Fire services are starting to tender for drones that can put extinguishers onto fires their crews can't reach, such as roofs, slopes and substations. I want us to bid with a battery-powered heavy-lift hexacopter. It has to lift 40 kg for 20 minutes. The usual load is three of the services' own dry-powder canisters, each 12 kg, 180 mm across and 850 mm long. Each canister hangs level from one lug at its middle, with a 12 mm roller lying across it, 118 mm above the centreline. The pilot drops them one at a time and must be able to see whether each one is still held. The ground crew must be able to load and free them by hand with the power off.

Crews will work from a 4 m square pad. Packed for the road, it has to stand on a trailer bed 1.8 m wide under a cover 1 m high. Four people will carry it, so keep it under 75 kg with batteries and rack but no load. Packing, unpacking and changing batteries must need no tools. It flies in rain and hose spray, so IP45. It should survive a 1 m/s landing with the full load aboard. If one motor quits, it must still come down under control, because people will be standing underneath.

We expect to build about 120 a year. It's a premium product: the tenders score reliability and repair above price, but they do score price. A service's own workshop should be able to swap a damaged arm with hand tools. How you build it and who supplies what is up to you.

**Design reasoning**

**What the rotors must lift**

I budget 61 kg ready to fly: 22 kg of airframe, 35 kg of batteries and 4 kg of rack. With 40 kg aboard that is 101 kg, or 991 N. The motor-out demand sets the thrust. If one rotor stops, its opposite must nearly stop too, so four have to carry everything, at 248 N each. I size each rotor for 310 N at 3300 rpm. Six give 1860 N, 1.88 times the weight, and four give 1240 N, 1.25 times.

A large disc saves power. Rotors on a 1150 mm radius also stand 1150 mm apart, so 1040 mm propellers leave 110 mm between discs. The whole aircraft spans 2300 + 1040 = 3340 mm. The 4 m pad would allow 1200 mm propellers on a 1300 mm radius, which need about 13% less power. Packing speaks against that, as shown below.

Loaded hover takes about 15.3 kW at 175 N a rotor. Twenty minutes use 5.1 kWh. Four 14-cell packs of 32 Ah in parallel hold 4 x 51.8 x 32 = 6.6 kWh, so 23% remains. At 85% efficiency each motor must give 8.1 N m at 2550 rpm. Torque rises with thrust, to about 14 N m at 310 N. A direct-drive outrunner rated at 9 N m, 17 peak, covers both without gears.

**Folding arms that thrust holds shut**

Arms that swing sideways need an upright hinge, which takes the whole lift moment across its lugs. I fold them down instead, about a hinge 34 mm under the arm's axis and 660 mm from the centre. Thrust then presses the joint's faces together. The moment is 310 N x 0.49 m = 152 N m. Between the hinge and the top of the sleeve, 59 mm apart, that is 2.6 kN. The 6 mm shoulder screw carries it in double shear at about 45 MPa.

A hanging arm puts the blade screws 811 mm from the centre, so the packed aircraft is 1.62 m across. The lamp at the arm's end hangs 75 mm off the ground. An arm 150 mm longer would strike the ground. Moving the hinge out by half of that would still leave the lamps touching the ground, and the packed aircraft 1.77 m across, so the 1040 mm propellers stay.

The latch only holds the arm's weight and the jolt of landing. It is a long lever whose 7 degree barb draws the faces tight over a steel pin. A spring shuts it and a knurled screw locks it; lever and screw are worked by finger. Two friction washers at the hinge let the arm sink slowly. The blades swing in along the arm by hand.

**Carrying the moment into the hub**

Each arm runs on inward as a 45 x 1.2 mm spoke. At the end of its hub socket, 280 mm from the centre, the moment is 310 N x 0.87 m = 270 N m before the ring takes its share. The tube's section modulus is 1760 mm³, which gives 153 MPa against 276 for 6061-T6. The sockets hold a 2 mm deck and a 1 mm floor 54 mm apart, so the moment becomes about 5 kN of push in the deck and pull in the floor. A hexagonal ring of 32 mm tube ties the spokes together and carries the legs.

Carbon tube would be lighter, but this frame is full of rivets, cross bolts and pinch joints, and a fire service's workshop can work aluminium. I accept the extra mass. The spokes and arm tubes are never welded, so they keep their temper. In the ring, only short collars, sleeves and leg sockets are welded, and these are bored afterwards.

**Rotor details**

The propeller bolts to the motor's bell, so torque never passes through the 12 mm shaft. The shaft does take bending from a two-bladed rotor in forward flight, which I estimate at 27 N m. That is 159 MPa, reversed every turn, so the shaft is hardened and ground. Bearing centres 22 mm apart then see 1.2 kN each, which makes the bearings a service item.

A blade of about 150 g, with its centre 226 mm out, pulls 4 kN at 3300 rpm. It pivots on a steel sleeve seated in both hub and top plate, so the screw inside only clamps.

**Holding and dropping the canisters**

An electromagnet would drop its load when the power failed. I use a steel hook under the lug's roller, with its seat curved about a point 0.8 mm behind the pivot, so the load itself keeps it shut. A rising roller pushes the hook aside and it clicks back. A servo opens it, needing about 0.7 N m of its 2. A thumb lever does the same by hand, and a sealed switch reports its position. A second switch, let into the housing's underside, is pressed by the canister's lug. Dropping an outer canister leaves 12 x 9.81 x 0.205 = 24 N m out of balance, which the rotors trim with 7 N at most.

The rack is welded square tube, clamped to the four legs. I take a hard landing as 5 g: a sprung stop from 1 m/s in 26 mm peaks at 4 g, plus gravity. Each 28 x 3 mm leg then carries 1240 N at an offset of 239 mm. That is 222 MPa even if the foot gives no restraint. Hollow rubber buffers lie under the skids.

**Power, signals and water**

Four anti-spark plugs under the hatch feed two copper plates in the hub, and power leads run inside each arm to a potted controller beside its motor. Hover draws 295 A, so 74 A a plug and 49 A a motor. Two flight controllers each have their own throttle line to every arm, so a fault in one arm's signal cable costs only that motor. The leads have 60 mm of slack for the fold. Rubber inserts seal the spokes at the hub and the arm tubes at the fold, and the arm tubes drain through 0.5 mm gauze.

**Making 120 a year**

- Fold halves, hub sockets, controller saddles and motor mounts number 720 a year each. They start as extrusions, so milling only removes what differs along the length.
- Deck, floor and small plates are laser-cut.
- Blades, 720 of each hand, justify moulds in glass-filled nylon. Thick roots need narrow cores.
- Canopy and hatch are vacuum-formed ASA, the canopy's walls with 3 degrees of draft.
- Bus carriers and mast feet are printed in nylon.

**Assembly and repair**

The ring goes together in two halves, then spokes, hub, and the undercarriage as one unit. In each motor the lower bearing goes in after the shaft, so that no pressing force passes through the balls. To change an arm, the workshop takes out the batteries and plug bridge, unplugs the arm through the deck's well, frees the seal and draws out the hinge screw.

**Check against the brief**

- 40 kg: met by calculation, 1.88 times the weight. A first sum of all the pieces comes nearer 68 kg than 61, which would make it 1.76.
- 20 minutes: to be flown. The sum uses 1050 N of hover thrust, within 1% of what the heavier estimate needs.
- One motor out: to be tested. Thrust suffices (1.17 at the heavier mass), but yaw can then be corrected only one way and the motors run above their continuous rating, so it is a landing, not a flight home. The flight controllers therefore give up the heading and steer the descent while it turns. I test this on a tether, with nobody underneath.
- Under 75 kg: not shown until it is weighed. The estimates are 61 and 68 kg, and the heavier leaves only 7 kg.
- Pad: met, 3.34 m of 4. Trailer: met, 1.62 m wide of 1.8, and 0.9 m high of 1.
- No tools for packing or batteries: met. Lock screws, latches, hatch catch, cam buckles and plugs are all worked by hand.
- Canisters dropped singly, and loaded and freed by hand: met at the hooks. Each has its own servo, clicks shut on a rising roller, and opens with 0.7 / 0.032 = 22 N on its thumb lever. The cradles' fit is open: I drew the lug 49 mm nearer the nose than the canister's mid-length, so the place of the tail-end cradle must be checked on a real one.
- Seeing whether each is still held: met if the services' lugs are as I have drawn them. The hook's switch sees the hook open, not the canister, and an empty hook shuts again, so each release has a second switch for the lug. The lug's points stand 7 mm above the roller's axis, 24 - 7 = 17 mm below the hook's pivot, and one of them holds the plunger 1.5 mm in. A canister is held when the hook is shut and the lug is there. The brief gives the roller's height but not that of the points, so they must be measured on the services' canisters: points lower than 7 - 1.5 = 5.5 mm wouldn't reach the plunger.
- Landing at 1 m/s: to be drop-tested. The welds of the upper leg sockets are the weakest spot. Unbraced, the leg's 296 N m would put 232 MPa on their 32 mm tube where it is bored to 28.2 mm, against about 110 beside a weld. So each socket, with its tee sleeve, is hardened back to T6 after welding and before boring, with 4643 filler, which takes it. That brings the tube back to about 276. At the heavier estimate, 108 kg loaded, the socket would see 248 MPa and the leg 237, still below that. The rack's crossbars reach 92 MPa beside their own welds, which is thin too.
- IP45: to be tested for hub, controllers, release gear and arm tubes; missed at the motors. The tubes' 3 mm drain holes alone would admit a 1 mm wire, so a patch of 0.5 mm gauze is bonded inside each. The motors' 5 mm cooling vents do admit it, and there I rely on varnished windings, insulated leads and drainage. Closed motors would lose their cooling air, so I ask the buyer whether open ones may fly if they pass the hose test.
- Arm swap with hand tools: met, though slow.
- Price: not costed, which has to be done before we bid.

One more need is missed. The motor leads have no fuses and there is no main contactor; the battery plugs serve as main switch. A short in one arm could start a fire or stop all six motors, so each arm needs a fuse at the plus plate, quicker than the packs' protection. It has to pass the motor's peak of 133 A and break the 59 V of full packs. Its place has to be worked out too, since the arm sockets are soldered straight to the plate.

Washer friction alone would let the folded blades swing on rough roads. Six red hook-and-loop straps must therefore come in the box, one to go round each arm tube and its two folded blades. They aren't in the model yet.

**What keeps it from flying over crews**

The arm fuses are not yet in the model that follows. They hold up its release, and so do the motor-out test and the buyer's answer on the open motors.

design.py (build123d, millimetres) builds the pieces and their assembly, and ends with product, the parts list, where each made piece names the folder of its shop programs. Its other words: bodies: what moves as one, the first standing still; joins: how the copies of a body hold; joints: a tree, each at 0 in the pose drawn; stops: copies that meet at the end of a range; followers: pushed along until they touch; springs: their two ends; cables: drawn only; order: each copy with the way it comes from, and how far; show: about six seconds of the product at work; bends: pressed aside as the other moves; yearly: how many are made in a year; spec: the ratings, loads, sizes and flows of such a product; drives: what moves each axis; tools: tool points with their payload; balances: it walks, flies, swims or balances. Part 1 of 5:

FILE: design.py
"""Heavy-lift hexacopter with folding arms and a rack for three fire-extinguisher canisters."""

import math
from functools import cache

from build123d import *


def sin(degrees):
    return math.sin(math.radians(degrees))


def cos(degrees):
    return math.cos(math.radians(degrees))


def tan(degrees):
    return math.tan(math.radians(degrees))


def polar(radius, degrees):
    return radius * cos(degrees), radius * sin(degrees)


def corners(x, y):
    return [(x, y), (-x, y), (-x, -y), (x, -y)]


# ---------------------------------------------------------------- sizes

# Skeleton. Arm 1 points along +x; odd arms turn clockwise seen from above.
ROTOR_R, FOLD_R, RING_R, ARM_Z = 1150, 660, 445, 680
ARM_ANGLES = range(0, 360, 60)
BLADE_ANGLES = (80, 122, 30, 85, 155, 26)
APOTHEM = RING_R * cos(30)
LEAD_IN, PRESS = 0.5, 0.03
CLEAR, CLINCH = {3: 3.4, 4: 4.5, 5: 5.5, 6: 6.6}, {3: 4.2, 4: 5.4, 5: 6.4}
PITCH = {3: 0.5, 4: 0.7, 5: 0.8, 6: 1, 7: 0.75, 16: 1}

TUBE_D, TUBE_BORE = 45, 45.1
SPOKE_WALL, ARM_WALL = 1.2, 1
SPOKE_START, ARM_END = 160, 1208
RING_D, RING_WALL, RING_GAP = 32, 1.2, 39
SEAT_PLAY = 0.2  # collars, sleeves and sockets are bored after welding
COLLAR_D, COLLAR_WALL, COLLAR_L, COLLAR_R = 50, 3, 52, 430
SLEEVE_D, SLEEVE_WALL, SLEEVE_START, SLEEVE_END = 36, 2.5, 13, 88
SLEEVE_SEAT = RING_GAP - 0.5
SLEEVE_BOLTS = (58, 76)
TEE_L, TEE_BOLTS = 60, (-23, 23)
# Blind rivets on the tubes' neutral line set each joint's place and roll, from the hub to the motor; a tube's holes are drilled in one jig.
RIVET_D, RIVET_HEAD_D = 4.1, 8
HUB_RIVET_R, ROOT_RIVET_X, TIP_RIVET_X, SADDLE_RIVET_X, MOUNT_RIVET_XS = 220, -36, 54, -27, (-15, 40)

# Landing gear
# Legs and buffers take 85 J before a leg yields: a landing at 1.3 m/s with the full load.
LEG_D, LEG_WALL, LEG_BEND_R = 28, 3, 112
BUFFER_L, BUFFER_W, BUFFER_H, BUFFER_WALL = 120, 28, 14, 4
SKID_X, SKID_Z, SKID_L, SKID_WALL, FOOT_Y = 506, TUBE_D / 2 + BUFFER_H, 1170, 1.2, 358
LEG_TOP, LEG_HIP, LEG_KNEE, LEG_BOTTOM = 661, 530, 135, SKID_Z + 23.5
LEG_X, LEG_Y = polar(APOTHEM, 30)
LEG_SPLAY = math.hypot(SKID_X - LEG_X, FOOT_Y - LEG_Y)
LEG_HEADING = math.degrees(math.atan2(FOOT_Y - LEG_Y, SKID_X - LEG_X))
SOCKET_D, SOCKET_WALL = 32, 2.5
LEG_SOCKET = (SLEEVE_D, 9.5, 68, 44, ARM_Z - LEG_TOP)  # tube that it is coped to, start, end, bolt, shoulder
SKID_SOCKET = (TUBE_D, 16.5, 66, 45, LEG_BOTTOM - SKID_Z)
LEG_HOLES = ((ARM_Z - LEG_SOCKET[3], 120 - LEG_HEADING), (SKID_Z + SKID_SOCKET[3], 90 - LEG_HEADING))  # height, heading
CAP_D, CAP_L, CAP_END, CAP_BORE = 48, 18, 4, 43.6

LEG_CLAMP_D, LEG_CLAMP_BORE, LEG_CLAMP_T, LEG_CLAMP_W, LEG_CLAMP_H, LEG_CLAMP_BOLT_Y, LEG_CLAMP_TAP = 36, LEG_D + 0.1, 16, 50, 18, 19, 12
LEG_EAR_W, LEG_PINCH_Z, LEG_SLIT = 20, -22.5, 2

# Sockets that turn each spoke's moment of 230 N m into a push in the deck and a pull in the floor
HUB_SOCKET_D, HUB_SOCKET_BORE, HUB_SOCKET_H, HUB_SOCKET_END = 49, TUBE_D + 0.3, 27, 280
HUB_RIB_Y, HUB_RIB_W, HUB_RELIEF, HUB_RELIEF_Z, HUB_BOLT_RADII, HUB_TAP = 19, 9, (189, 264), 21, (167, 183, 272), 10.5

# Fold joint; x = 0 at the faces that meet
FOLD_D, FOLD_CORE, FOLD_LIP = 50, 43.2, 4
ROOT_L, TIP_L = 55, 85
KEEL_W, KEEL_Z, RIB_W, RIB_Z, FLAT_Z, TOE_Z = 26, -42, 12, 39, 25.5, -52
HINGE_Z, HINGE_R, HINGE_TOP, HINGE_D, HINGE_WEB = -34, 8, -26.5, 6, 26
# The hinge nut draws the cheeks onto two friction washers, and is set to about 8 N m against the arm's 10: it sinks slowly, and stays folded.
KNUCKLE_W, FRICTION_D, FRICTION_T, BUSH_D, LIP_CHAMFER = 12, 16, 1, 8, 1.2
FORK_W = KNUCKLE_W + 2 * FRICTION_T
EAR_Z, EAR_R, ROOT_EAR, TIP_EAR = -29.5, 6, -43, 66
SLIT_W, SLIT_L = 3, 27
PIN_Z, LUG_R, CATCH_X, PIVOT_X, CATCH_D, PIVOT_D = 32.5, 6, -9, 68, 5, 4
SPRING_X, SPRING_D, SPRING_WIRE, SPRING_FREE, SPRING_FLOOR, SPRING_SEAT_D = 11, 6, 0.8, 18, 26.5, 6.5
LATCH_W, LATCH_SLOT, LATCH_TOP, LATCH_ROOF, LATCH_BOTTOM = 18, 12.4, 10, 7, -5
LATCH_NOSE, LATCH_KNEE, LATCH_TAIL, SPRING_DIMPLE = -88, 24, 38, 1
LATCH_WEDGE, LATCH_TAKE_UP = 7, 2
LATCH_REST = -40  # with the arm folded, the latch lies here on the tip's rib, 1.4 degrees down
LOCK_X, LOCK_L, LOCK_HEAD, LOCK_TAP, LOCK_OPEN = -20, 14, (16, 3.5), 13, 6 * 360
LOCK_HOLE_X = LOCK_X - 0.7  # the lifted latch clears the screw too
LOCK_OUT = math.ceil((LOCK_L - LATCH_TOP + LUG_R) / PITCH[4]) * 360
SPRING_L = PIN_Z + LATCH_ROOF + SPRING_DIMPLE - SPRING_FLOOR
LATCH_OPEN = math.degrees(math.asin((PIN_Z - TUBE_D / 2) / math.hypot(LATCH_TAIL, LATCH_BOTTOM)) + math.atan2(LATCH_BOTTOM, LATCH_TAIL))
FOLD_DOWN = 90

# Speed controller; x = 0 at its middle
ESC_R, ESC_L, ESC_W, ESC_WALL, ESC_CORNER = 1011, 112, 44, 2, 4
BAND_D, SADDLE_L, SADDLE_Z, SADDLE_CORE = 49, 66, 26, 44.2
SADDLE_KEEL_W, SADDLE_KEEL_Z, SADDLE_PINCH, SADDLE_WINDOW, SADDLE_WINDOW_Z = 14, -32, (27, -27.5), 42, 4
ESC_FLOOR_T = 1.5
ESC_Z = SADDLE_Z + ESC_FLOOR_T
ESC_ROOF, ESC_TOP, FIN_TOP, ESC_SEAT = 49, 51, 56, 50.5
FIN_GAP, FIN_PITCH, FIN_COUNT, FIN_END, PAD_X = 4, 6, 7, 4, (8, 40)
ESC_SCREWS, ESC_BOSS_R = corners(27, 18), 3.5
WIRE_SLOT = (40, 18)
CASE_SCREW_X, CASE_SCREW_Z, STATUS_D = 42, 40, 4
CASE_SCREWS = corners(CASE_SCREW_X, ESC_W / 2)
HARNESS_PLUG, PHASE_PLUG, PHASE_NOTCH, PHASE_YS = (14, 32, 17), (9, 27, 14), (28, 10), (-8, 0, 8)
PHASE_Z = ESC_Z + PHASE_NOTCH[1] / 2
PHASE_BEND_R, PHASE_DIP, PHASE_RISE = 19.5, 23, 70
DRAIN_R, DRAIN_D, GAUZE_L, GAUZE_T = 1193, 3, 9, 0.3  # over the mount's slit; the gauze clears the lamp's plug

# Motor and mount; x = 0 on the rotor's axis
MOUNT_X, MOUNT_Z, MOUNT_T, MOUNT_W, MOUNT_NECK = (-30, 55), 30, 4.5, 76, 26
MOUNT_KEEL_W, MOUNT_KEEL_Z, MOUNT_KEEL_X, MOUNT_PINCH_XS, MOUNT_PINCH_Z = 16, -41, (-17, 47), (-4, 34), -32
MOUNT_WING, MOUNT_SLIT = 26, 2
MOTOR_SCREWS = corners(*polar(36, 60))
SPIGOT_D, SPIGOT_H = 34, 2
BEARING_BORE, BEARING_D, BEARING_W = 12, 28, 8  # 6001
BEARING_ZS, BEARING_RIB_D, BEARING_SEAT_D = (36, 58), 25, BEARING_D - 0.025  # seat P7, tight up to 100 C; bearings C3
BASE_D, BASE_FLAT_D, BASE_TOP, BASE_RIM_T = 120, 86, 38, 2.5
BASE_WINDOW_RADII, BASE_SPOKE_W = (23, 55), 12
STATOR_D, STATOR_BORE, STATOR_Z, STATOR_H, STATOR_SHOULDER_D, SLOTS = 111, 38, 43, 18, 43, 36
MAGNET_ID, MAGNET_RING_D, MAGNET_H, POLES = 112.4, 122, 22, 42
BELL_D, BELL_Z, BELL_EDGE_Z, BELL_CROWN_Z, BELL_TOP, BELL_BOSS_D, BELL_CEILING = 125, 41, 73.5, 81, 83, 42, 76
VENTS, VENT_Z, VENT_H, VENT_D, VENT_DEPTH = 12, 65, 5, 25, 6.5  # the posts between them fan air from the base's windows through the coils
VENT_R = BELL_D / 2 - VENT_DEPTH + VENT_D / 2
PROP_SPIGOT_D, PROP_SPIGOT_H, PROP_SPIGOT_PLAY = 20, 11, 0.1  # on the bell; it centres the propeller and holds the shaft
PROP_SPIGOT_TOP = BELL_TOP + PROP_SPIGOT_H
SHAFT_HEAD_D, SHAFT_HEAD_H, SHAFT_END, SHAFT_PRESS = 16, 2.5, BEARING_ZS[0], 0.045  # seat x6 in the bell's H7
# The retainer seats on the shaft's end, and the lower bearing takes the thrust; a wave spring on the upper one preloads both with 120 N.
SPACER_D, RETAINER_T, PRELOAD_T = 16, 2, 1

# Propeller, 41 inch
PROP_R, BLADE_PIVOT, ROOT_R, ROOT_T, ROOT_NECK, ROOT_DRAFT = 520, 38, 18, 16, (18, 36), 2
BLADE_LAND = 1
CORE_W, CORE_ROOF, CORE_RING_R = 2, 3, 11.5  # narrow slots under the root, all along its lines of force
CORE_SLOTS = [(-12.6, 6, 42), (-6.3, 12, 56), (0, 14.5, 66), (6.3, 12, 70), (12.6, 6, 70)]  # y toward the leading edge, from x, to x
CORE_ARCS = [(-18, 36), (45, 77), (142, 29), (189, 29), (238, 77)]  # from, through
# A rotor gives about 175 N at 2550 rpm, in loaded hover, and 310 N at 3300. A blade then pulls 2.4 and 4 kN.
# With the lift's moment that is about 22 and 30 MPa in neck and aerofoil, and 26 and 44 at the edge of the eye; moist, the nylon bears 110.
# Radius, leading edge, trailing edge, thickness, pitch angle, rise, camber
BLADE_ROWS = [(56, 17, 17, 15, 0, 0, 0), (72, 18.5, 21, 12.5, 3, 0, 0.5), (90, 21.5, 31, 8.2, 12, 0, 1.8), (110, 28, 37, 6.4, 17, 0, 2.8), (135, 32, 43, 6, 19, 0.5, 3.8),
              (165, 35, 44, 6, 18, 1, 4.4), (200, 35, 41, 5.9, 16.5, 1, 4.6), (245, 31, 34, 5.6, 14.5, 1, 4.2), (295, 27, 27, 5.2, 12.5, 1, 3.6), (350, 24, 23, 4.6, 11, 1, 3.2),
              (405, 22, 19, 3.9, 10, 1, 2.8), (455, 20, 16, 3.2, 9, 1, 2.4), (495, 18, 12, 2.6, 8.5, 1, 1.9), (PROP_R, 15, 7, 2, 8, 1, 1.2)]
HUB_L, HUB_W, HUB_T, HUB_BOSS_D, HUB_BORE, WASHER_T, WASHER_D, PLATE_T = 102, 26, 10, 38, 14, 1, 24, 3
HUB_SCREWS = [polar(14.5, a) for a in range(45, 360, 90)]
BLADE_Z = BELL_TOP + HUB_T + WASHER_T + ROOT_T / 2
HUB_H = HUB_T + 2 * WASHER_T + ROOT_T
BLADE_SLEEVE_BORE, BLADE_SLEEVE_D, BLADE_EYE_D = 6.2, 10, 10.3
# The sleeve is seated in hub and plate, and takes the blade's pull in double shear; its screw only draws the plate onto the washers.
BLADE_SLEEVE_SEAT, BLADE_SLEEVE_PLAY, BLADE_SLEEVE_EDGE, BLADE_SCREW_L = 2.5, 0.05, 0.3, 30
BLADE_SWING = 180 - math.degrees(math.asin((HUB_BOSS_D / 2 + ROOT_R) / BLADE_PIVOT))

# Lamp; z = 0 at the arm's end
LAMP_D, LAMP_L, LAMP_PLUG_L, LAMP_FLOOR, LAMP_WIRE_D = 50, 11, 10, 3, 14
LAMP_RING_BORE, LAMP_RING_CORD, LAMP_GROOVE_W, LAMP_GROOVE_Z = 40, 2, 2.7, -5
ARM_MOUTH_D, ARM_MOUTH_ANGLE = 44.2, 20  # the O-ring's lead-in in the arm tube, ISO 3601-2
LENS_D, LENS_SKIRT, LENS_RISE, LENS_WALL, LENS_DRAFT = 42, 9, 11, 2, 0.6
LENS_GATE_X = LENS_D / 2 - 0.5  # a flat on its underside keeps the gate's vestige off the holder's bore
LAMP_BOARD_D, BOARD_T = 36, 1.6

RIM_Z, TOP_Z, SHELL_T, SHELL_DRAFT, SHOULDER_R, PLAN_R = 636, 900, 1.5, 3, 9, 30
PLAN = {0: 379, 30: 350, 60: 392, 90: 363}  # a wall's heading and its distance from the middle, at the rim
ARCH_R = 850
ARCH_Z = TOP_Z - ARCH_R
ROOF = [(155, ARCH_R, 14), (212, 815, 14), (256, 742, 70), (400, 690)]  # x, radius about the arch's axis, blend
HATCH_L, HATCH_GAP = 630, 1
HATCH_EDGE = [(200, 232, 130), (158, HATCH_L / 2, 30)]
GASKET_T, GASKET_LAP, GASKET_LIP, GASKET_BEAD = 3, 11, 12, 0.7
NOTCH_W, NOTCH_R, SEAL_T, SEAL_INSET, SEAL_BORE, SEAL_OVER = 55, 24.5, 8, 9, 41, 1  # the foam takes the notch's whole slanted edge; its width is squeezed from 8 to 5
SKIRT_SCREW_Z, SKIRT_SCREW_YS = 643, (-90, 90)
SEAM_ANGLE = math.degrees(math.asin(HATCH_L / 2 / ARCH_R))
LEAF_T, LEAF_W, LEAF_AXIS_Z, HATCH_HINGE_X, HATCH_OPEN = 1.5, 40, 3.5, 95, 105
FIXED_LEAF_SCREWS, MOVING_LEAF_SCREWS = [(-12, 15), (12, 15)], [(-12, -26), (12, -26)]
BUTTON_Z, BUTTON_D = 785, 16  # the stop button, on the rear wall
STAY_X, STAY_PAD, STAY_FOOT = 134, (30, 60), (172, -225)
CATCH_AXIS, CATCH_OPEN = (-28, 6), 100
CATCH_SCREWS, KEEPER_SCREWS = [(-12, -15), (12, -15)], [(0, 29), (0, 38)]

DECK_Z, DECK_T = ARM_Z + HUB_SOCKET_H, 2
DECK_TOP = DECK_Z + DECK_T
DECK_EDGE = [(290, 42, 10), (172, 246, 30), (140, 340, 10)]
DECK_WELL_D = 222  # every plug of bus and hub board is reached through it, and both lift out
FLOOR_T, FLANGE_L, FLANGE_W, BEND_R = 1, 14.5, 240, 1
FLOOR_Z = ARM_Z - HUB_SOCKET_H - FLOOR_T
GLANDS, WHIPS, WHIP_D, WHIP_L = [(20, -254), (50, -254)], [(-320, -60), (320, -60)], 7, 110
HUB_BOLTS = [(r * cos(a) - y * sin(a), r * sin(a) + y * cos(a)) for a in ARM_ANGLES for r in HUB_BOLT_RADII for y in (-HUB_RIB_Y, HUB_RIB_Y)]

# Batteries and their bridge
PACK, PACK_X, PACK_START, PAD_T = (150, 237, 118), 80, 30, 8
PACK_END, PACK_Z, PACK_SIDE = PACK_START + PACK[1], DECK_TOP + PAD_T, PACK_X + PACK[0] / 2
PAD_YS, PAD_W, PACK_HANDLE = (-200, -123, 123, 200), 22, (110, 20, 30)
STRAP_YS, STRAP_W, STRAP_T = (-190, -95, 95, 190), 25, 1.2
STOP_L, STOP_W, STOP_T, STOP_SCREW_XS, STOP_SCREW_Y, STOP_PAD_T = 200, 15, 1.5, (-70, 70), 9, 2
STOP_Y = PACK_END + STOP_PAD_T
BRIDGE_L, BRIDGE_W, BRIDGE_H, BRIDGE_FOOT, BRIDGE_T = 224, 56, 80, 24, 1.5
BRIDGE_SCREWS = corners(BRIDGE_L / 2 + 14, 16)
BRIDGE_TOP = DECK_TOP + BRIDGE_H
INLET_XS, INLET, INLET_SCREW_Y, INLET_PIN_Y = (-48, -16, 16, 48), (18, 36), 24, 10

# Bus and hub board
BUS_D, BUS_T, BUS_Z, BUS_GAP, XT_PIN_Z = 130, 1.2, 686, 17.5, 6.25
PLUS_Z, MINUS_Z = BUS_Z + BUS_GAP / 2, BUS_Z - BUS_GAP / 2 - BUS_T  # their undersides
CARRIER_ANGLES, CARRIER_R, PLUS_SCREW_R, MINUS_SCREW_R = (30, 150, 210, 330), 76, 59, 50
TERMINAL_XS, TERMINAL_Y, TERMINAL_T, BARREL_Y, BARREL_H, BUS_WINDOW = (-27, -9, 9, 27), 34, 2, 19, 20, (37, 11, 44)  # plus lugs at +y, minus lugs at -y
FUSE_XS, FUSE = (-52, 0, 52), (20, 7, 18)  # in the gap between the packs
BOARD_D, STANDOFF_L = 196, 6
CARRIER_FEET, BOARD_SCREWS = [polar(CARRIER_R, a) for a in CARRIER_ANGLES], [polar(CARRIER_R, a) for a in (90, 270)]
BOARD_Z = FLOOR_Z + STANDOFF_L
BOARD_TOP = BOARD_Z + BOARD_T
# The board's upright sockets stand outside the bus plates and between the arm plugs: radius and angle
BOARD_SOCKETS = {**{name: (88, a) for name, a in {
    "arm 1": 11, "pack 1": 21, "stop 2": 40, "arm 2": 50, "antenna 1": 70, "pilot 2": 81.5, "pilot 1": 98.5, "arm 3": 110, "antenna 2": 130, "stop 1": 140, "pack 2": 159,
    "arm 4": 169, "pack 3": 201, "arm 5": 229, "regulator 1": 252, "radio": 264, "rack": 276, "regulator 2": 288, "arm 6": 311, "pack 4": 339}.items()},
    "throttle 2": (74, 79), "throttle 1": (74, 101)}

# Avionics bays
BAY_Y, REGULATOR_X, BAY_SCREW_X, BAY_WINDOW = 311, 80, 35, (36, 16)
TRAY, DAMPER_H, DAMPERS, PILOT_X = (262, 52, 1.5), 12, corners(123, 17), 68
TRAY_Z = DECK_TOP + DAMPER_H

# Satellite antennas
MAST_R, MAST_D, MAST_WALL, MAST_Z, MAST_L, MAST_SOCKET = 498, 8, 1, 38, 80, 8
MAST_HOLE = 6
MAST_FOOT_W, MAST_FOOT_D, MAST_PINCH_Z, MAST_EAR_W = 18, 55, -32.5, 14
PUCK_D, PUCK_H = 68, 14

# Rack and canisters
RACK_Z, BAR, BAR_WALL, CROSSBAR_L = 587, 25, 1.5, 730
SHIM_T = 1  # from none to two washers make up for the weldments; the rack's bolts have 0.8 of play each way
CROSSBAR_Y = LEG_Y + LEG_CLAMP_H + SHIM_T + BAR / 2
STATION_PITCH = 205
STATIONS = (-STATION_PITCH, 0, STATION_PITCH)
CAN_D, CAN_Z, CRADLE_Y, CRADLE_T, CRADLE_BAND, CRADLE_PLAY = 180, 445, 298, 3, 13, 5
TRIM_LIP, TRIM_SQUEEZE = 1.2, 0.6
CAN_CONE_Y, CAN_NECK_D, CAN_TAIL_Y, CAN_NOSE_Y = -425, 78, -470, 375
RELEASE_BOX, RELEASE_BOX_X, RELEASE_BOX_Z, RELEASE_BOX_SCREWS = (120, 40, 55), 35, 540, (-25, 35)
# Release; x = 0 in the hook's plane
# With 165 N on the roller, opening takes 0.7 N m: 0.15 to lift the canister, 0.3 for friction and 0.25 for the spring.
HOOK_T, HOOK_SLOT, HOOK_HUB_R, HOOK_HEX, HOOK_OPEN, DEAD_BAND = 8, 8.4, 10, 8, 40, 30
SERVO_OPEN = DEAD_BAND + HOOK_OPEN
LUG_D, ROLLER_D, ROLLER_L, ROLLER_DROP, SEAT_SHIFT, SEAT_W, EAR_W = 5, 12, 11.6, 24, 0.8, 12.5, 18
HOOK_TIP, HOOK_HEEL, HOOK_BACK, HOOK_TAIL = (11, -28), (-7, -47), (-19, -32), (21, 13)
LEVER_ANGLE, LEVER_L, LEVER_W = 120, 32, 8
STOP_PIN_D, STOP_PIN_L, STOP_PIN_R = 4, 24, 15
STOP_PIN_ANGLE = LEVER_ANGLE + math.degrees(math.asin((LEVER_W + STOP_PIN_D) / 2 / STOP_PIN_R))
ANCHOR_D, ANCHOR_L, ANCHOR_NECK, ANCHOR_AT, POST_Y = 3, 16, 13, polar(23, LEVER_ANGLE), -48.5
# The return spring's lengths are those between its anchors; each loop reaches on round its anchor's neck.
RETURN_D, RETURN_WIRE, RETURN_FREE, RETURN_X, RETURN_L = 8, 0.8, 29, ANCHOR_NECK - HOOK_T / 2, ANCHOR_AT[0] - POST_Y - ANCHOR_D
RETURN_COILS, RETURN_TENSION = 24, 2.5  # close-wound, with this initial tension in N
HOUSING_X, HOUSING_Y, HOUSING_H, HOUSING_SLOT_Y = (-14.2, 32), (-54, 34), 30, (-44, 28)
HOUSING_BOLT_YS, SWITCH_SCREW_X, SWITCH_Y = (-34, 12), 9, 18
# The lug's switch lies in a groove under the housing. An ear's point, this far above the roller's axis, holds its plunger 1.5 in.
LUG_SWITCH, LUG_SWITCH_X, LUG_SWITCH_Z, LUG_PLUNGER_D, EAR_TIP = (5.3, 12.8, 6.5), -8.5, -8, 2.4, 7
GUIDE_D, GUIDE_L, GUIDE_DEPTH = 6, 40, 10
GUIDES = [(9, side * (EAR_W + GUIDE_D + 0.4) / 2) for side in (-1, 1)]
NEAR_BUSH, FAR_BUSH = (10, 12, 7), (6, 8, 10)  # bore, outside, length
COUPLING_D, COUPLING_X, HORN_W, HORN_X = 16, (HOOK_SLOT / 2 + NEAR_BUSH[2], 17.5), 4, 15
SERVO, SERVO_X, SERVO_Y = (38, 40.5, 20), 22, -10  # standard servo case
SERVO_SCREWS = [(SERVO_Y + y, z) for y, z in corners(24, 5)]
BEAM_X = HOUSING_X[0] - BAR / 2
CAN_DROP = 300


# ---------------------------------------------------------------- sketches

LOW = (Align.CENTER, Align.CENTER, Align.MIN)
HIGH = (Align.CENTER, Align.CENTER, Align.MAX)


def outline(*points):
    """A face through corners (x, y) or (x, y, radius)."""
    plain = [p[:2] for p in points]
    if sum(a[0] * b[1] - b[0] * a[1] for a, b in zip(plain, plain[1:] + plain[:1])) < 0:
        plain.reverse()
    with BuildSketch(mode=Mode.PRIVATE) as s:
        Polygon(*plain, align=None)
        for p in points:
            if len(p) > 2:
                fillet(s.vertices().sort_by_distance((*p[:2], 0))[0], p[2])
    return s.sketch


def span(x0, x1, y0, y1, radius=0):
    return outline(*[(x, y, radius)[:3 if radius else 2] for x, y in ((x0, y0), (x1, y0), (x1, y1), (x0, y1))])


def mirrored(half):
    """Corners of the right half, and then those of the left."""
    return [*half, *[(-p[0], *p[1:]) for p in half[::-1]]]


def quartered(quarter):
    return mirrored([*[(p[0], -p[1], *p[2:]) for p in quarter[::-1]], *quarter])


def ring(outside, wall):
    with BuildSketch(mode=Mode.PRIVATE) as s:
        Circle(outside / 2)
        Circle(outside / 2 - wall, mode=Mode.SUBTRACT)
    return s.sketch


def at(x, y, z, out=(0, 0, 1)):
    """A place whose z axis points out of the work."""
    return Location(Plane((x, y, z), z_dir=out))


def on(frames, *spots):
    return [frame * spot for frame in frames for spot in spots]


def inside_corners(builder, radius):
    """The corners of a sketch that lie on a circle about its origin."""
    return [v for v in builder.vertices() if abs(math.hypot(v.X, v.Y) - radius) < 1e-4 and abs(v.Y) > 1e-4]


# ---------------------------------------------------------------- ring, spokes and landing gear

def tube(outside, wall, start, end, holes=(), hole_d=CLEAR[4]):
    """A length of tube along x, with upright cross holes."""
    with BuildPart() as p:
        with BuildSketch(Plane.YZ.offset(start)):
            add(ring(outside, wall))
        extrude(amount=end - start)
        for x in holes:
            with Locations((x, 0, 0)):
                Cylinder(hole_d / 2, 2 * outside, mode=Mode.SUBTRACT)
    return p.part


def seated(part, inner_d, mouth, bottom):
    """A tube along x, bored from its mouth for the tube that slides into it."""
    r = (inner_d + SEAT_PLAY) / 2
    with BuildPart() as p:
        add(part)
        with Locations(at(mouth, 0, 0, (1, 0, 0))):
            CounterSinkHole(r, r + LEAD_IN, mouth - bottom, 90)
    return p.part


def side_holes(spots, d=RIVET_D):
    """Drills (x, side) for one wall of a tube or sleeve along x."""
    with BuildPart(mode=Mode.PRIVATE) as p:
        with Locations(*[at(x, side * TUBE_D / 4, 0, (0, side, 0)) for x, side in spots]):
            Cylinder(d / 2, TUBE_D / 2, align=LOW)
    return p.part


RING_HALF = RING_R / 2 - RING_GAP
ROOT_RIVETS, TIP_RIVETS, MOUNT_RIVETS = ([(x, side) for side in (-1, 1) for x in xs] for xs in ([ROOT_RIVET_X], [TIP_RIVET_X], MOUNT_RIVET_XS))
SPOKE_RIVETS = [(HUB_RIVET_R, -1), *[(FOLD_R + x, side) for x, side in ROOT_RIVETS]]
ARM_RIVETS = [*[(FOLD_R + x, side) for x, side in TIP_RIVETS], (ESC_R + SADDLE_RIVET_X, -1), *[(ROTOR_R + x, side) for x, side in MOUNT_RIVETS]]
RING_HOLES = [side * (RING_R / 2 - x) for side in (-1, 1) for x in SLEEVE_BOLTS]


@cache
def make_node_collar():
    return seated(tube(COLLAR_D, COLLAR_WALL, -COLLAR_L / 2, COLLAR_L / 2), TUBE_D, COLLAR_L / 2, -COLLAR_L / 2)


@cache
def make_node_sleeve():
    with BuildPart() as p:
        add(seated(tube(SLEEVE_D, SLEEVE_WALL, SLEEVE_START, SLEEVE_END, SLEEVE_BOLTS), RING_D, SLEEVE_END, SLEEVE_SEAT))
        with Locations(at(0, 0, 0, (*polar(1, 60), 0))):  # coped to the collar
            Cylinder(COLLAR_D / 2, 2 * SLEEVE_END, mode=Mode.SUBTRACT)
    return p.part


@cache
def make_ring_tube():
    return tube(RING_D, RING_WALL, -RING_HALF, RING_HALF, RING_HOLES)


@cache
def make_leg_ring_tube():
    return tube(RING_D, RING_WALL, -RING_HALF, RING_HALF, [*RING_HOLES, *TEE_BOLTS])


@cache
def make_tee_sleeve():
    return seated(tube(SLEEVE_D, SLEEVE_WALL, -TEE_L / 2, TEE_L / 2, TEE_BOLTS), RING_D, TEE_L / 2, -TEE_L / 2)


@cache
def make_spoke():
    with BuildPart() as p:
        add(tube(TUBE_D, SPOKE_WALL, SPOKE_START, FOLD_R - FOLD_LIP))
        add(side_holes(SPOKE_RIVETS), mode=Mode.SUBTRACT)
    return p.part


@cache
def make_mast_spoke():
    with BuildPart() as p:
        add(make_spoke())
        add(side_holes([(MAST_R, 1)], MAST_HOLE), mode=Mode.SUBTRACT)  # the antenna's cable enters on the neutral line
    return p.part


@cache
def make_arm_tube():
    with BuildPart() as p:
        add(tube(TUBE_D, ARM_WALL, FOLD_R + FOLD_LIP, ARM_END))
        with BuildSketch(), Locations((ESC_R, 0)):
            SlotOverall(*WIRE_SLOT)
        extrude(amount=TUBE_D, mode=Mode.SUBTRACT)
        add(side_holes(ARM_RIVETS), mode=Mode.SUBTRACT)
        with Locations((DRAIN_R, 0, 0)):
            Cylinder(DRAIN_D / 2, TUBE_D, align=HIGH, mode=Mode.SUBTRACT)
        with Locations(at(ARM_END, 0, 0, (1, 0, 0))):
            CounterSinkHole(TUBE_D / 2 - ARM_WALL, ARM_MOUTH_D / 2, LAMP_PLUG_L, 2 * ARM_MOUTH_ANGLE)
    return p.part


def socket(coped_to, start, end, bolt, shoulder):
    """A leg's socket along x, coped to a tube along z."""
    with BuildPart() as p:
        add(seated(tube(SOCKET_D, SOCKET_WALL, start, end, [bolt], CLEAR[5]), LEG_D, end, shoulder))
        Cylinder(coped_to / 2, 2 * SOCKET_D, mode=Mode.SUBTRACT)
    return p.part


@cache
def make_leg_socket():
    return socket(*LEG_SOCKET)


@cache
def make_skid_socket():
    return socket(*SKID_SOCKET)


def leg(hand):
    with BuildPart() as p:
        with BuildLine(Plane.XZ) as path:
            FilletPolyline((0, LEG_TOP), (0, LEG_HIP), (LEG_SPLAY, LEG_KNEE), (LEG_SPLAY, LEG_BOTTOM), radius=LEG_BEND_R)
        with BuildSketch(Plane.XY.offset(LEG_TOP)):
            add(ring(LEG_D, LEG_WALL))
        sweep(path=path.wire())
        with Locations(*[at(x, 0, z, (*polar(1, hand * heading), 0)) for x, (z, heading) in zip((0, LEG_SPLAY), LEG_HOLES)]):
            Cylinder(CLEAR[5] / 2, 2 * LEG_D, mode=Mode.SUBTRACT)
    return p.part


@cache
def make_leg_a():
    return leg(1)


@cache
def make_leg_b():
    return leg(-1)


@cache
def make_skid():
    return tube(TUBE_D, SKID_WALL, -SKID_L / 2, SKID_L / 2)


@cache
def hub_socket_section():
    with BuildSketch(mode=Mode.PRIVATE) as s:
        Circle(HUB_SOCKET_D / 2)
        with GridLocations(2 * HUB_RIB_Y, 0, 2, 1):
            RectangleRounded(HUB_RIB_W, 2 * HUB_SOCKET_H, 0.5)
        fillet(inside_corners(s, HUB_SOCKET_D / 2), 0.5)
        Circle(HUB_SOCKET_BORE / 2, mode=Mode.SUBTRACT)
    return s.sketch


def hub_reliefs():
    """The ribs are cut down where a battery strap passes."""
    return [span(*HUB_RELIEF, *sorted((side * (HUB_RIB_Y - HUB_RIB_W / 2 - 0.9), side * (HUB_SOCKET_D / 2 + 5))), 4.5) for side in (-1, 1)]


HUB_SOCKET_HOLES = [(r, side * HUB_RIB_Y) for side in (-1, 1) for r in HUB_BOLT_RADII[::side]]


@cache
def make_hub_socket():
    """Bonded on a spoke's inner end; the deck is screwed to its upper ribs and the floor to its lower ones."""
    with BuildPart() as p:
        with BuildSketch(Plane.YZ.offset(SPOKE_START)):
            add(hub_socket_section())
        extrude(amount=HUB_SOCKET_END - SPOKE_START)
        for side in (-1, 1):
            with BuildSketch(Plane.XY.offset(side * HUB_RELIEF_Z)):
                add(hub_reliefs())
            extrude(amount=side * HUB_SOCKET_H, mode=Mode.SUBTRACT)
            with Locations(*[at(x, y, side * HUB_SOCKET_H, (0, 0, side)) for x, y in HUB_SOCKET_HOLES]):
                Hole(5 / 2, HUB_TAP)  # M5, blind
        add(side_holes([(HUB_RIVET_R, -1)]), mode=Mode.SUBTRACT)
    return p.part


@cache
def leg_clamp_face():
    r, ear = LEG_CLAMP_D / 2, LEG_EAR_W / 2
    return outline(*mirrored([(LEG_CLAMP_W / 2, LEG_CLAMP_H, 1), (LEG_CLAMP_W / 2, 0, 3), (r, -4, 6), (r - 2, -11, 6), (ear, -16, 5.5), (ear, LEG_PINCH_Z - 6, 2)]))


@cache
def make_leg_clamp():
    """A slit collar on a leg along x, with a flat back for the crossbar."""
    with BuildPart() as p:
        with BuildSketch(Plane.YZ):
            add(leg_clamp_face())
        extrude(amount=LEG_CLAMP_T / 2, both=True)
        with Locations(at(LEG_CLAMP_T / 2, 0, 0, (1, 0, 0))):
            CounterSinkHole(LEG_CLAMP_BORE / 2, LEG_CLAMP_BORE / 2 + LEAD_IN, LEG_CLAMP_T, 90)
        Box(LEG_CLAMP_T, LEG_SLIT, LEG_CLAMP_W, align=HIGH, mode=Mode.SUBTRACT)
        with Locations(at(0, -LEG_EAR_W / 2, LEG_PINCH_Z, (0, -1, 0))):
            Hole(5 / 2, LEG_EAR_W)  # M5
            Hole(CLEAR[5] / 2, LEG_EAR_W / 2)
        with Locations((0, 0, LEG_CLAMP_H)), GridLocations(0, 2 * LEG_CLAMP_BOLT_Y, 1, 2):
            Hole(5 / 2, LEG_CLAMP_TAP + 1)  # M5
    return p.part


# ---------------------------------------------------------------- fold joint

@cache
def fold_section(keel_z):
    """The extrusion of a half: a sleeve with a keel beneath and a rib on top."""
    with BuildSketch(mode=Mode.PRIVATE) as s:
        Circle(FOLD_D / 2)
        add(span(-KEEL_W / 2, KEEL_W / 2, keel_z - 1, 0, 0.5))
        add(span(-RIB_W / 2, RIB_W / 2, 0, RIB_Z, 0.5))
        fillet(inside_corners(s, FOLD_D / 2), 0.8)
        Circle(FOLD_CORE / 2, mode=Mode.SUBTRACT)
    return s.sketch


def lug(x, z, radius, foot):
    """The corners of a round-topped lug that stands on the sleeve's flat, from -x to +x."""
    side = math.copysign(1, z)
    top = z + side * radius
    return [(x - foot, side * FLAT_Z, 4.5), (x - radius * 0.6, top, radius), (x + radius * 0.6, top, radius), (x + foot, side * FLAT_Z, 4.5)]


@cache
def root_side():
    """The root from the side: pinch ear, hinge cheeks with their stop toe, and the lug of the catch pin."""
    toe = -HINGE_Z - FLAT_Z
    with BuildSketch(mode=Mode.PRIVATE) as s:
        add(outline((-ROOT_L, EAR_Z - EAR_R, 3), *lug(ROOT_EAR, EAR_Z, EAR_R, 11)[2:], (-HINGE_WEB, -FLAT_Z, 4.5), (toe - 7, TOE_Z, 3),
                    (toe, TOE_Z, 1), (toe, HINGE_Z - 2), (0, HINGE_Z), (0, PIN_Z + LUG_R, 3), (CATCH_X - 4, PIN_Z + LUG_R, LUG_R), (CATCH_X - 16, FLAT_Z, 4.5), (-ROOT_L, FLAT_Z)))
        add(hinge_eye())
    return s.sketch


def hinge_eye():
    with BuildSketch(mode=Mode.PRIVATE) as s:
        with Locations((0, HINGE_Z)):
            Circle(HINGE_R)
        add(span(-HINGE_R, HINGE_R, HINGE_TOP, 0), mode=Mode.SUBTRACT)
    return s.sketch


@cache
def tip_side():
    """The tip from the side: hinge knuckle, pinch ear, and the latch's rib with the spring's seat."""
    with BuildSketch(mode=Mode.PRIVATE) as s:
        add(outline((0, KEEL_Z), (HINGE_R, KEEL_Z, HINGE_R), (HINGE_WEB, -FLAT_Z, 4.5), *lug(TIP_EAR, EAR_Z, EAR_R, 12), (TIP_L, -FLAT_Z), (TIP_L, PIN_Z, 1),
                    (PIVOT_X + 9, PIN_Z, 4.5), (PIVOT_X + 3, PIN_Z + LUG_R, 5), (PIVOT_X + LATCH_REST - 1, PIN_Z + LUG_R, 2), (PIVOT_X + LATCH_REST - 13, FLAT_Z, 4.5), (0, FLAT_Z)))
        add(hinge_eye())
    return s.sketch


def fold_half(side, keel_z, mouth, ear_x, rivets):
    """What both halves share: the extrusion cut to its side view, the tube's seat, the pinch and the rivets' holes."""
    way = math.copysign(1, mouth)
    with BuildPart() as p:
        with BuildSketch(Plane.YZ):
            add(fold_section(keel_z))
        extrude(amount=TIP_L, both=True)
        with BuildSketch(Plane.XZ):
            add(side)
        extrude(amount=FOLD_D, both=True, mode=Mode.INTERSECT)
        with Locations(at(mouth, 0, 0, (way, 0, 0))):
            CounterSinkHole(TUBE_BORE / 2, TUBE_BORE / 2 + LEAD_IN, abs(mouth) - FOLD_LIP, 90)
        with Locations(at(0, 0, 0, (way, 0, 0))):
            Cone(FOLD_CORE / 2 + LIP_CHAMFER, FOLD_CORE / 2, LIP_CHAMFER, align=LOW, mode=Mode.SUBTRACT)
        add(side_holes(rivets), mode=Mode.SUBTRACT)
        with BuildSketch(), Locations((mouth, 0)):
            SlotOverall(2 * (abs(mouth - ear_x) + SLIT_L / 2), SLIT_W)
        extrude(amount=KEEL_Z, mode=Mode.SUBTRACT)
        with Locations(at(ear_x, -KEEL_W / 2, EAR_Z, (0, -1, 0))):
            Cylinder(5 / 2, KEEL_W, align=HIGH, mode=Mode.SUBTRACT)  # M5
            Cylinder(CLEAR[5] / 2, KEEL_W / 2, align=HIGH, mode=Mode.SUBTRACT)
    return p.part


@cache
def make_fold_root():
    with BuildPart() as p:
        add(fold_half(root_side(), TOE_Z, -ROOT_L, ROOT_EAR, ROOT_RIVETS))
        with BuildSketch(Plane.XY.offset(-FLAT_Z)):
            add(span(-HINGE_WEB - 4, 2 * HINGE_R, -FORK_W / 2, FORK_W / 2))
        extrude(amount=TOE_Z, mode=Mode.SUBTRACT)
        for x, z, d in ((0, HINGE_Z, HINGE_D), (CATCH_X, PIN_Z, CATCH_D - PRESS)):
            with Locations(at(x, 0, z, (0, 1, 0))):
                Cylinder(d / 2, FOLD_D, mode=Mode.SUBTRACT)
    return p.part


@cache
def make_fold_tip():
    with BuildPart() as p:
        add(fold_half(tip_side(), KEEL_Z, TIP_L, TIP_EAR, TIP_RIVETS))
        with BuildSketch(Plane.XY.offset(-FLAT_Z)):
            add(span(-2 * HINGE_R, HINGE_WEB + 4, -KEEL_W, KEEL_W))
            Rectangle(TIP_L, KNUCKLE_W, mode=Mode.SUBTRACT)
        extrude(amount=KEEL_Z, mode=Mode.SUBTRACT)
        for x, z, d in ((0, HINGE_Z, BUSH_D), (PIVOT_X, PIN_Z, PIVOT_D - PRESS)):
            with Locations(at(x, 0, z, (0, 1, 0))):
                Cylinder(d / 2, FOLD_D, mode=Mode.SUBTRACT)
        with Locations((PIVOT_X + SPRING_X, 0, SPRING_FLOOR)):
            Cylinder(SPRING_SEAT_D / 2, RIB_Z, align=LOW, mode=Mode.SUBTRACT)
        with Locations((PIVOT_X + LOCK_X, 0, PIN_Z + LUG_R)):
            Hole(4 / 2, LOCK_TAP)  # M4
    return p.part


@cache
def latch_side():
    """The latch from the side, about its pivot: a ramp leads the barb over the catch pin, and the barb's slope draws the joint's faces together."""
    pin, r, low = CATCH_X - PIVOT_X, CATCH_D / 2, LATCH_BOTTOM + 1
    throat = r + LATCH_TAKE_UP

    def barb(z):
        return pin - r / cos(LATCH_WEDGE) + z * tan(LATCH_WEDGE), z

    return outline((LATCH_NOSE, LATCH_TOP, 3), (LATCH_NOSE, 3.5), (barb(low)[0] - 1.5, low), barb(low), (*barb(throat), 2.1), (pin + 5, throat, 4), (pin + 13, 0, 6),
                   (-22, 0, 6), (-10, LATCH_BOTTOM, 6), (LATCH_TAIL, LATCH_BOTTOM), (LATCH_TAIL, LATCH_BOTTOM + 3, 1), (LATCH_KNEE, LATCH_TOP, 8))


@cache
def make_fold_latch():
    with BuildPart() as p:
        with BuildSketch(Plane.XZ):
            add(latch_side())
        extrude(amount=LATCH_W / 2, both=True)
        with BuildSketch(Plane.XY.offset(LATCH_ROOF)):
            add(span(LATCH_NOSE - 10, LATCH_KNEE - 2, -LATCH_SLOT / 2, LATCH_SLOT / 2, 4.5))
        extrude(amount=-2 * LATCH_TOP, mode=Mode.SUBTRACT)
        with Locations((SPRING_X, 0, LATCH_ROOF)):
            Cylinder(SPRING_SEAT_D / 2, 2 * SPRING_DIMPLE, mode=Mode.SUBTRACT)
        with Locations((LOCK_HOLE_X, 0, LATCH_TOP)):
            Hole(CLEAR[6] / 2)
        Cylinder(PIVOT_D / 2 + 0.05, LATCH_W, rotation=(90, 0, 0), mode=Mode.SUBTRACT)
    return p.part


def bush(bore, outside, length):
    with BuildPart() as p:
        Cylinder(outside / 2, length, align=LOW)
        Hole(bore / 2)
    return p.part


@cache
def make_latch_spring():
    return bush(SPRING_D - 2 * SPRING_WIRE, SPRING_D, SPRING_L)


# ---------------------------------------------------------------- speed controller

@cache
def saddle_section():
    with BuildSketch(mode=Mode.PRIVATE) as s:
        Circle(BAND_D / 2)
        add(span(-ESC_W / 2, ESC_W / 2, 0, SADDLE_Z, 0.5))
        add(span(-SADDLE_KEEL_W / 2, SADDLE_KEEL_W / 2, SADDLE_KEEL_Z, 0, 2))
        fillet(inside_corners(s, BAND_D / 2), 1)
        Circle(SADDLE_CORE / 2, mode=Mode.SUBTRACT)
    return s.sketch


SADDLE_TAP = 7


@cache
def make_controller_saddle():
    with BuildPart() as p:
        with BuildSketch(Plane.YZ):
            add(saddle_section())
        extrude(amount=SADDLE_L / 2, both=True)
        with Locations(at(SADDLE_L / 2, 0, 0, (1, 0, 0))):
            CounterSinkHole(TUBE_BORE / 2, TUBE_BORE / 2 + LEAD_IN, SADDLE_L, 90)
        with Locations((0, 0, SADDLE_WINDOW_Z)):  # leaves two bands
            Box(SADDLE_WINDOW, 2 * BAND_D, BAND_D, align=HIGH, mode=Mode.SUBTRACT)
        Box(2 * SADDLE_L, SLIT_W, BAND_D, align=HIGH, mode=Mode.SUBTRACT)
        with BuildSketch():
            SlotOverall(*WIRE_SLOT)
        extrude(amount=BAND_D, mode=Mode.SUBTRACT)
        with Locations(*[at(side * SADDLE_PINCH[0], -SADDLE_KEEL_W / 2, SADDLE_PINCH[1], (0, -1, 0)) for side in (-1, 1)]):
            Cylinder(4 / 2, 2 * SADDLE_KEEL_W + 4, mode=Mode.SUBTRACT)  # M4
            Cylinder(CLEAR[4] / 2, SADDLE_KEEL_W, mode=Mode.SUBTRACT)
        with Locations(*[(x, y, SADDLE_Z) for x, y in ESC_SCREWS]):
            Hole(3 / 2, SADDLE_TAP + 1)  # M3
        add(side_holes([(SADDLE_RIVET_X, -1)]), mode=Mode.SUBTRACT)
    return p.part


@cache
def make_controller_floor():
    with BuildPart() as p:
        with BuildSketch():
            RectangleRounded(ESC_L, ESC_W, ESC_CORNER)
            SlotOverall(*WIRE_SLOT, mode=Mode.SUBTRACT)
            with Locations(*ESC_SCREWS):
                Circle(CLEAR[3] / 2, mode=Mode.SUBTRACT)
        extrude(amount=ESC_FLOOR_T)
    return p.part


@cache
def controller_pocket():
    x, y, (boss_x, boss_y) = ESC_L / 2 - ESC_WALL, ESC_W / 2 - ESC_WALL, ESC_SCREWS[0]
    low = boss_y - ESC_BOSS_R
    return outline(*quartered([(x, y, 3.5), (boss_x + 8, y, 3.5), (boss_x + 2.5, low, 3.5), (boss_x - 2.5, low, 3.5), (boss_x - 8, y, 3.5)]))

@cache
def make_controller_case():
    """The heat sink that the board is potted into, open beneath."""
    with BuildPart() as p:
        with BuildSketch(Plane.XY.offset(ESC_Z)):
            RectangleRounded(ESC_L, ESC_W, ESC_CORNER)
        extrude(amount=FIN_TOP - ESC_Z)
        with BuildSketch(Plane.XY.offset(ESC_Z)):
            add(controller_pocket())
        extrude(amount=ESC_ROOF - ESC_Z, mode=Mode.SUBTRACT)
        with BuildSketch(Plane.XY.offset(ESC_TOP)):
            add(span(FIN_END, PAD_X[0], -ESC_W, ESC_W))
            add(span(PAD_X[1], ESC_L, -ESC_W, ESC_W))
            with Locations((FIN_END, 0)), GridLocations(0, FIN_PITCH, 1, FIN_COUNT):
                Rectangle(ESC_L, FIN_GAP, align=(Align.MAX, Align.CENTER))
        extrude(amount=FIN_TOP - ESC_TOP, mode=Mode.SUBTRACT)
        with Locations(*[(x, y, FIN_TOP) for x, y in ESC_SCREWS]):
            CounterBoreHole(CLEAR[3] / 2, 3, FIN_TOP - ESC_SEAT)
        with Locations((ESC_L / 2, 0, ESC_Z)):  # for the phase socket
            Box(4 * ESC_WALL, *PHASE_NOTCH, align=LOW, mode=Mode.SUBTRACT)
        with Locations(*[at(x, y, CASE_SCREW_Z, (0, y, 0)) for x, y in CASE_SCREWS]):
            Hole(CLEAR[3] / 2, ESC_WALL + 1)
        with Locations(at(-ESC_L / 2, 0, CASE_SCREW_Z, (-1, 0, 0))):
            Hole(STATUS_D / 2, ESC_WALL + 1)
    return p.part


# ---------------------------------------------------------------- motor

@cache
def mount_section():
    with BuildSketch(mode=Mode.PRIVATE) as s:
        Circle(BAND_D / 2)
        add(outline(*mirrored([(MOUNT_NECK / 2, 0), (MOUNT_NECK / 2, MOUNT_Z - MOUNT_T, 1.5), (MOUNT_W / 2, MOUNT_Z - MOUNT_T), (MOUNT_W / 2, MOUNT_Z)])))
        add(span(-MOUNT_KEEL_W / 2, MOUNT_KEEL_W / 2, MOUNT_KEEL_Z, 0, 1))
        fillet(inside_corners(s, BAND_D / 2), 1)
        Circle(SADDLE_CORE / 2, mode=Mode.SUBTRACT)
    return s.sketch


MOUNT_FLAT = BAND_D / 2 + 0.5


@cache
def mount_table():
    """The table that the motor stands on, from above."""
    return span(-MOUNT_WING, MOUNT_WING, -MOUNT_W / 2, MOUNT_W / 2, 8)


@cache
def mount_keel():
    x0, x1 = MOUNT_KEEL_X
    return outline((MOUNT_X[0], 0), (MOUNT_X[0], -MOUNT_FLAT - 3), (x0, -MOUNT_FLAT - 3, 4.5), (x0, MOUNT_KEEL_Z, 4), (x1, MOUNT_KEEL_Z, 4), (x1, -MOUNT_FLAT - 3, 4.5),
                   (MOUNT_X[1], -MOUNT_FLAT - 3), (MOUNT_X[1], 0))


@cache
def make_motor_mount():
    with BuildPart() as p:
        with BuildSketch(Plane.YZ.offset(MOUNT_X[0])):
            add(mount_section())
        extrude(amount=MOUNT_X[1] - MOUNT_X[0])
        with Locations(at(MOUNT_X[0], 0, 0, (-1, 0, 0))):
            CounterSinkHole(TUBE_BORE / 2, TUBE_BORE / 2 + LEAD_IN, MOUNT_X[1] - MOUNT_X[0], 90)
        with BuildSketch(Plane.XY.offset(MOUNT_FLAT)):
            Rectangle(2 * MOUNT_W, 2 * MOUNT_W)
            add(mount_table(), mode=Mode.SUBTRACT)
        extrude(amount=MOUNT_Z, mode=Mode.SUBTRACT)
        with BuildSketch(Plane.XZ):
            add(span(*MOUNT_X, MOUNT_KEEL_Z, 0))
            add(mount_keel(), mode=Mode.SUBTRACT)
        extrude(amount=BAND_D, both=True, mode=Mode.SUBTRACT)
        Box(2 * MOUNT_W, MOUNT_SLIT, BAND_D, align=HIGH, mode=Mode.SUBTRACT)
        with Locations(*[at(x, -MOUNT_KEEL_W / 2, MOUNT_PINCH_Z, (0, -1, 0)) for x in MOUNT_PINCH_XS]):
            Cylinder(5 / 2, 2 * MOUNT_KEEL_W + 4, mode=Mode.SUBTRACT)  # M5
            Cylinder(CLEAR[5] / 2, MOUNT_KEEL_W, mode=Mode.SUBTRACT)
        with Locations((0, 0, MOUNT_Z)):
            Hole(SPIGOT_D / 2, SPIGOT_H + 0.5)
            with Locations(*MOTOR_SCREWS):
                Hole(CLEAR[5] / 2, MOUNT_T)
        add(side_holes(MOUNT_RIVETS), mode=Mode.SUBTRACT)
    return p.part


BASE_HUB_TOP = BEARING_ZS[1] + BEARING_W
# radius and height, from the top down
BASE_OUTSIDE_UP = [(STATOR_BORE / 2 - 0.02 - LEAD_IN, BASE_HUB_TOP), (STATOR_BORE / 2 - 0.02, BASE_HUB_TOP - LEAD_IN), (STATOR_BORE / 2 - 0.02, STATOR_Z),
                   (STATOR_SHOULDER_D / 2, STATOR_Z), (STATOR_SHOULDER_D / 2, BASE_TOP), (BASE_D / 2, BASE_TOP), (BASE_D / 2, BASE_TOP - BASE_RIM_T)]
BASE_OUTSIDE_DOWN = [(BASE_FLAT_D / 2, MOUNT_Z), (SPIGOT_D / 2 - 0.05, MOUNT_Z), (SPIGOT_D / 2 - 0.05, MOUNT_Z - SPIGOT_H + LEAD_IN), (SPIGOT_D / 2 - 0.05 - LEAD_IN, MOUNT_Z - SPIGOT_H)]
SEAT_R = BEARING_SEAT_D / 2
BASE_BORE_DOWN = [(SEAT_R + LEAD_IN, MOUNT_Z - SPIGOT_H), (SEAT_R, MOUNT_Z - SPIGOT_H + LEAD_IN), (SEAT_R, BEARING_ZS[0] + BEARING_W), (BEARING_RIB_D / 2, BEARING_ZS[0] + BEARING_W)]
BASE_BORE_UP = [(BEARING_RIB_D / 2, BEARING_ZS[1]), (SEAT_R, BEARING_ZS[1]), (SEAT_R, BASE_HUB_TOP - LEAD_IN), (SEAT_R + LEAD_IN, BASE_HUB_TOP)]


@cache
def base_windows():
    with BuildSketch(mode=Mode.PRIVATE) as s:
        add(ring(2 * BASE_WINDOW_RADII[1], BASE_WINDOW_RADII[1] - BASE_WINDOW_RADII[0]))
        for angle in (60, 120):
            Rectangle(BASE_D, BASE_SPOKE_W, angle, mode=Mode.SUBTRACT)
        fillet(s.vertices(), 4.5)
    return s.sketch


@cache
def make_motor_base():
    with BuildPart() as p:
        with BuildSketch(Plane.XZ):
            add(outline(*BASE_OUTSIDE_UP, *BASE_OUTSIDE_DOWN, *BASE_BORE_DOWN, *BASE_BORE_UP))
        revolve()
        with BuildSketch():
            add(base_windows())
        extrude(amount=BASE_TOP, mode=Mode.SUBTRACT)
        with Locations(*MOTOR_SCREWS):
            Hole(5 / 2)  # M5
    return p.part


BELL_SEAT_R = MAGNET_RING_D / 2 + 0.03
PROP_SPIGOT_R = (PROP_SPIGOT_D - PROP_SPIGOT_PLAY) / 2
BELL_OUTSIDE = [(PROP_SPIGOT_R - LEAD_IN, PROP_SPIGOT_TOP), (PROP_SPIGOT_R, PROP_SPIGOT_TOP - LEAD_IN), (PROP_SPIGOT_R, BELL_TOP),
                (BELL_BOSS_D / 2, BELL_TOP), (BELL_BOSS_D / 2, BELL_CROWN_Z), (BELL_D / 2, BELL_EDGE_Z, 3), (BELL_D / 2, BELL_Z)]
BELL_INSIDE = [(BELL_SEAT_R + LEAD_IN, BELL_Z), (BELL_SEAT_R, BELL_Z + LEAD_IN), (BELL_SEAT_R, BELL_Z + MAGNET_H), (BELL_SEAT_R - 2, BELL_Z + MAGNET_H),
               (BELL_SEAT_R - 2, BELL_EDGE_Z - 2), (34, BELL_CEILING), (BEARING_BORE / 2, BELL_CEILING)]


@cache
def make_motor_bell():
    with BuildPart() as p:
        with BuildSketch(Plane.XZ):
            add(outline(*BELL_OUTSIDE, *BELL_INSIDE, (BEARING_BORE / 2, PROP_SPIGOT_TOP - LEAD_IN), (BEARING_BORE / 2 + LEAD_IN, PROP_SPIGOT_TOP)))
        revolve()
        with Locations(*HUB_SCREWS):
            Hole(4 / 2)  # M4
        with Locations((0, 0, VENT_Z)), PolarLocations(VENT_R, VENTS):
            Cylinder(VENT_D / 2, VENT_H, align=LOW, mode=Mode.SUBTRACT)
    return p.part


SHAFT_R, SHAFT_SEAT_R, SHAFT_TOP = BEARING_BORE / 2, (BEARING_BORE + SHAFT_PRESS) / 2, PROP_SPIGOT_TOP + SHAFT_HEAD_H
SHAFT_FILLET = 0.5
SHAFT_SHANK = [(SHAFT_R - LEAD_IN, SHAFT_END), (SHAFT_R, SHAFT_END + LEAD_IN), (SHAFT_R, BELL_CEILING), (SHAFT_SEAT_R, BELL_CEILING + LEAD_IN), (SHAFT_SEAT_R, PROP_SPIGOT_TOP, SHAFT_FILLET)]
SHAFT_HEAD = [(SHAFT_HEAD_D / 2, PROP_SPIGOT_TOP), (SHAFT_HEAD_D / 2, SHAFT_TOP - 0.3), (SHAFT_HEAD_D / 2 - 0.3, SHAFT_TOP)]
SHAFT_TAP = 11


@cache
def make_motor_shaft():
    """Hardened and ground; pressed into the bell, up to its head."""
    with BuildPart() as p:
        with BuildSketch(Plane.XZ):
            add(outline((0, SHAFT_END), *SHAFT_SHANK, *SHAFT_HEAD, (0, SHAFT_TOP)))
        revolve()
        with Locations(at(0, 0, SHAFT_END, (0, 0, -1))):
            Hole(5 / 2, SHAFT_TAP + 2)  # M5
    return p.part


SPACER_BORE = BEARING_BORE + 0.2
BELL_SPACER_L = BELL_CEILING - BASE_HUB_TOP - PRELOAD_T


@cache
def make_bell_spacer():
    return bush(SPACER_BORE, SPACER_D, BELL_SPACER_L)


@cache
def make_shaft_retainer():
    return bush(CLEAR[5], SPACER_D, RETAINER_T)


# ---------------------------------------------------------------- propeller

HUB_RECESS = SHAFT_TOP - BELL_TOP + 0.5


@cache
def hub_outline():
    with BuildSketch(mode=Mode.PRIVATE) as s:
        SlotOverall(HUB_L, HUB_W)
        Circle(HUB_BOSS_D / 2)
        fillet(inside_corners(s, HUB_BOSS_D / 2), 8)
    return s.sketch


@cache
def make_blade_hub():
    with BuildPart() as p:
        with BuildSketch():
            add(hub_outline())
        extrude(amount=HUB_T)
        Cylinder(HUB_BOSS_D / 2, HUB_H, align=LOW)
        with Locations(at(0, 0, 0, (0, 0, -1))):
            CounterSinkHole(PROP_SPIGOT_D / 2, PROP_SPIGOT_D / 2 + LEAD_IN, HUB_RECESS, 90)
            Hole(HUB_BORE / 2)
        with Locations(*HUB_SCREWS):
            Hole(CLEAR[4] / 2)
        with Locations((0, 0, HUB_T)), GridLocations(2 * BLADE_PIVOT, 0, 2, 1):
            CounterBoreHole(6 / 2, BLADE_SLEEVE_D / 2, BLADE_SLEEVE_SEAT)  # M6
    return p.part


@cache
def make_blade_plate():
    with BuildPart() as p:
        with BuildSketch():
            add(hub_outline())
            Circle(HUB_BORE / 2, mode=Mode.SUBTRACT)
            with Locations(*HUB_SCREWS):
                Circle(CLEAR[4] / 2, mode=Mode.SUBTRACT)
            with GridLocations(2 * BLADE_PIVOT, 0, 2, 1):
                Circle(BLADE_SLEEVE_D / 2, mode=Mode.SUBTRACT)
            with GridLocations(46, 0, 2, 1):
                SlotOverall(12, 7, mode=Mode.SUBTRACT)
        extrude(amount=PLATE_T)
    return p.part


BLADE_SLEEVE_R, BLADE_SLEEVE_L = (BLADE_SLEEVE_D - BLADE_SLEEVE_PLAY) / 2, BLADE_SLEEVE_SEAT + HUB_H - HUB_T + PLATE_T - 0.2


@cache
def make_blade_sleeve():
    with BuildPart() as p:
        Cylinder(BLADE_SLEEVE_R, BLADE_SLEEVE_L, align=LOW)
        chamfer(p.edges().filter_by(GeomType.CIRCLE), BLADE_SLEEVE_EDGE)
        Hole(BLADE_SLEEVE_BORE / 2)
    return p.part


def blade_curve(row, hand, side):
    """Control points (y, z) of a row, from the leading edge: its back (side 1), its camber line (0) or its face (-1)."""
    _, lead, trail, thickness, pitch, rise, camber = row
    ys = [lead - share * (lead + trail) for share in (0, 0.06, 0.6, 1)]
    return [(hand * y, rise + y * tan(pitch) + camber * arch + side * (BLADE_LAND + (thickness - BLADE_LAND) * belly) / 2)
            for y, arch, belly in zip(ys, (0, 0.5, 2, 0), (0, 1.9, 0.6, 0))]
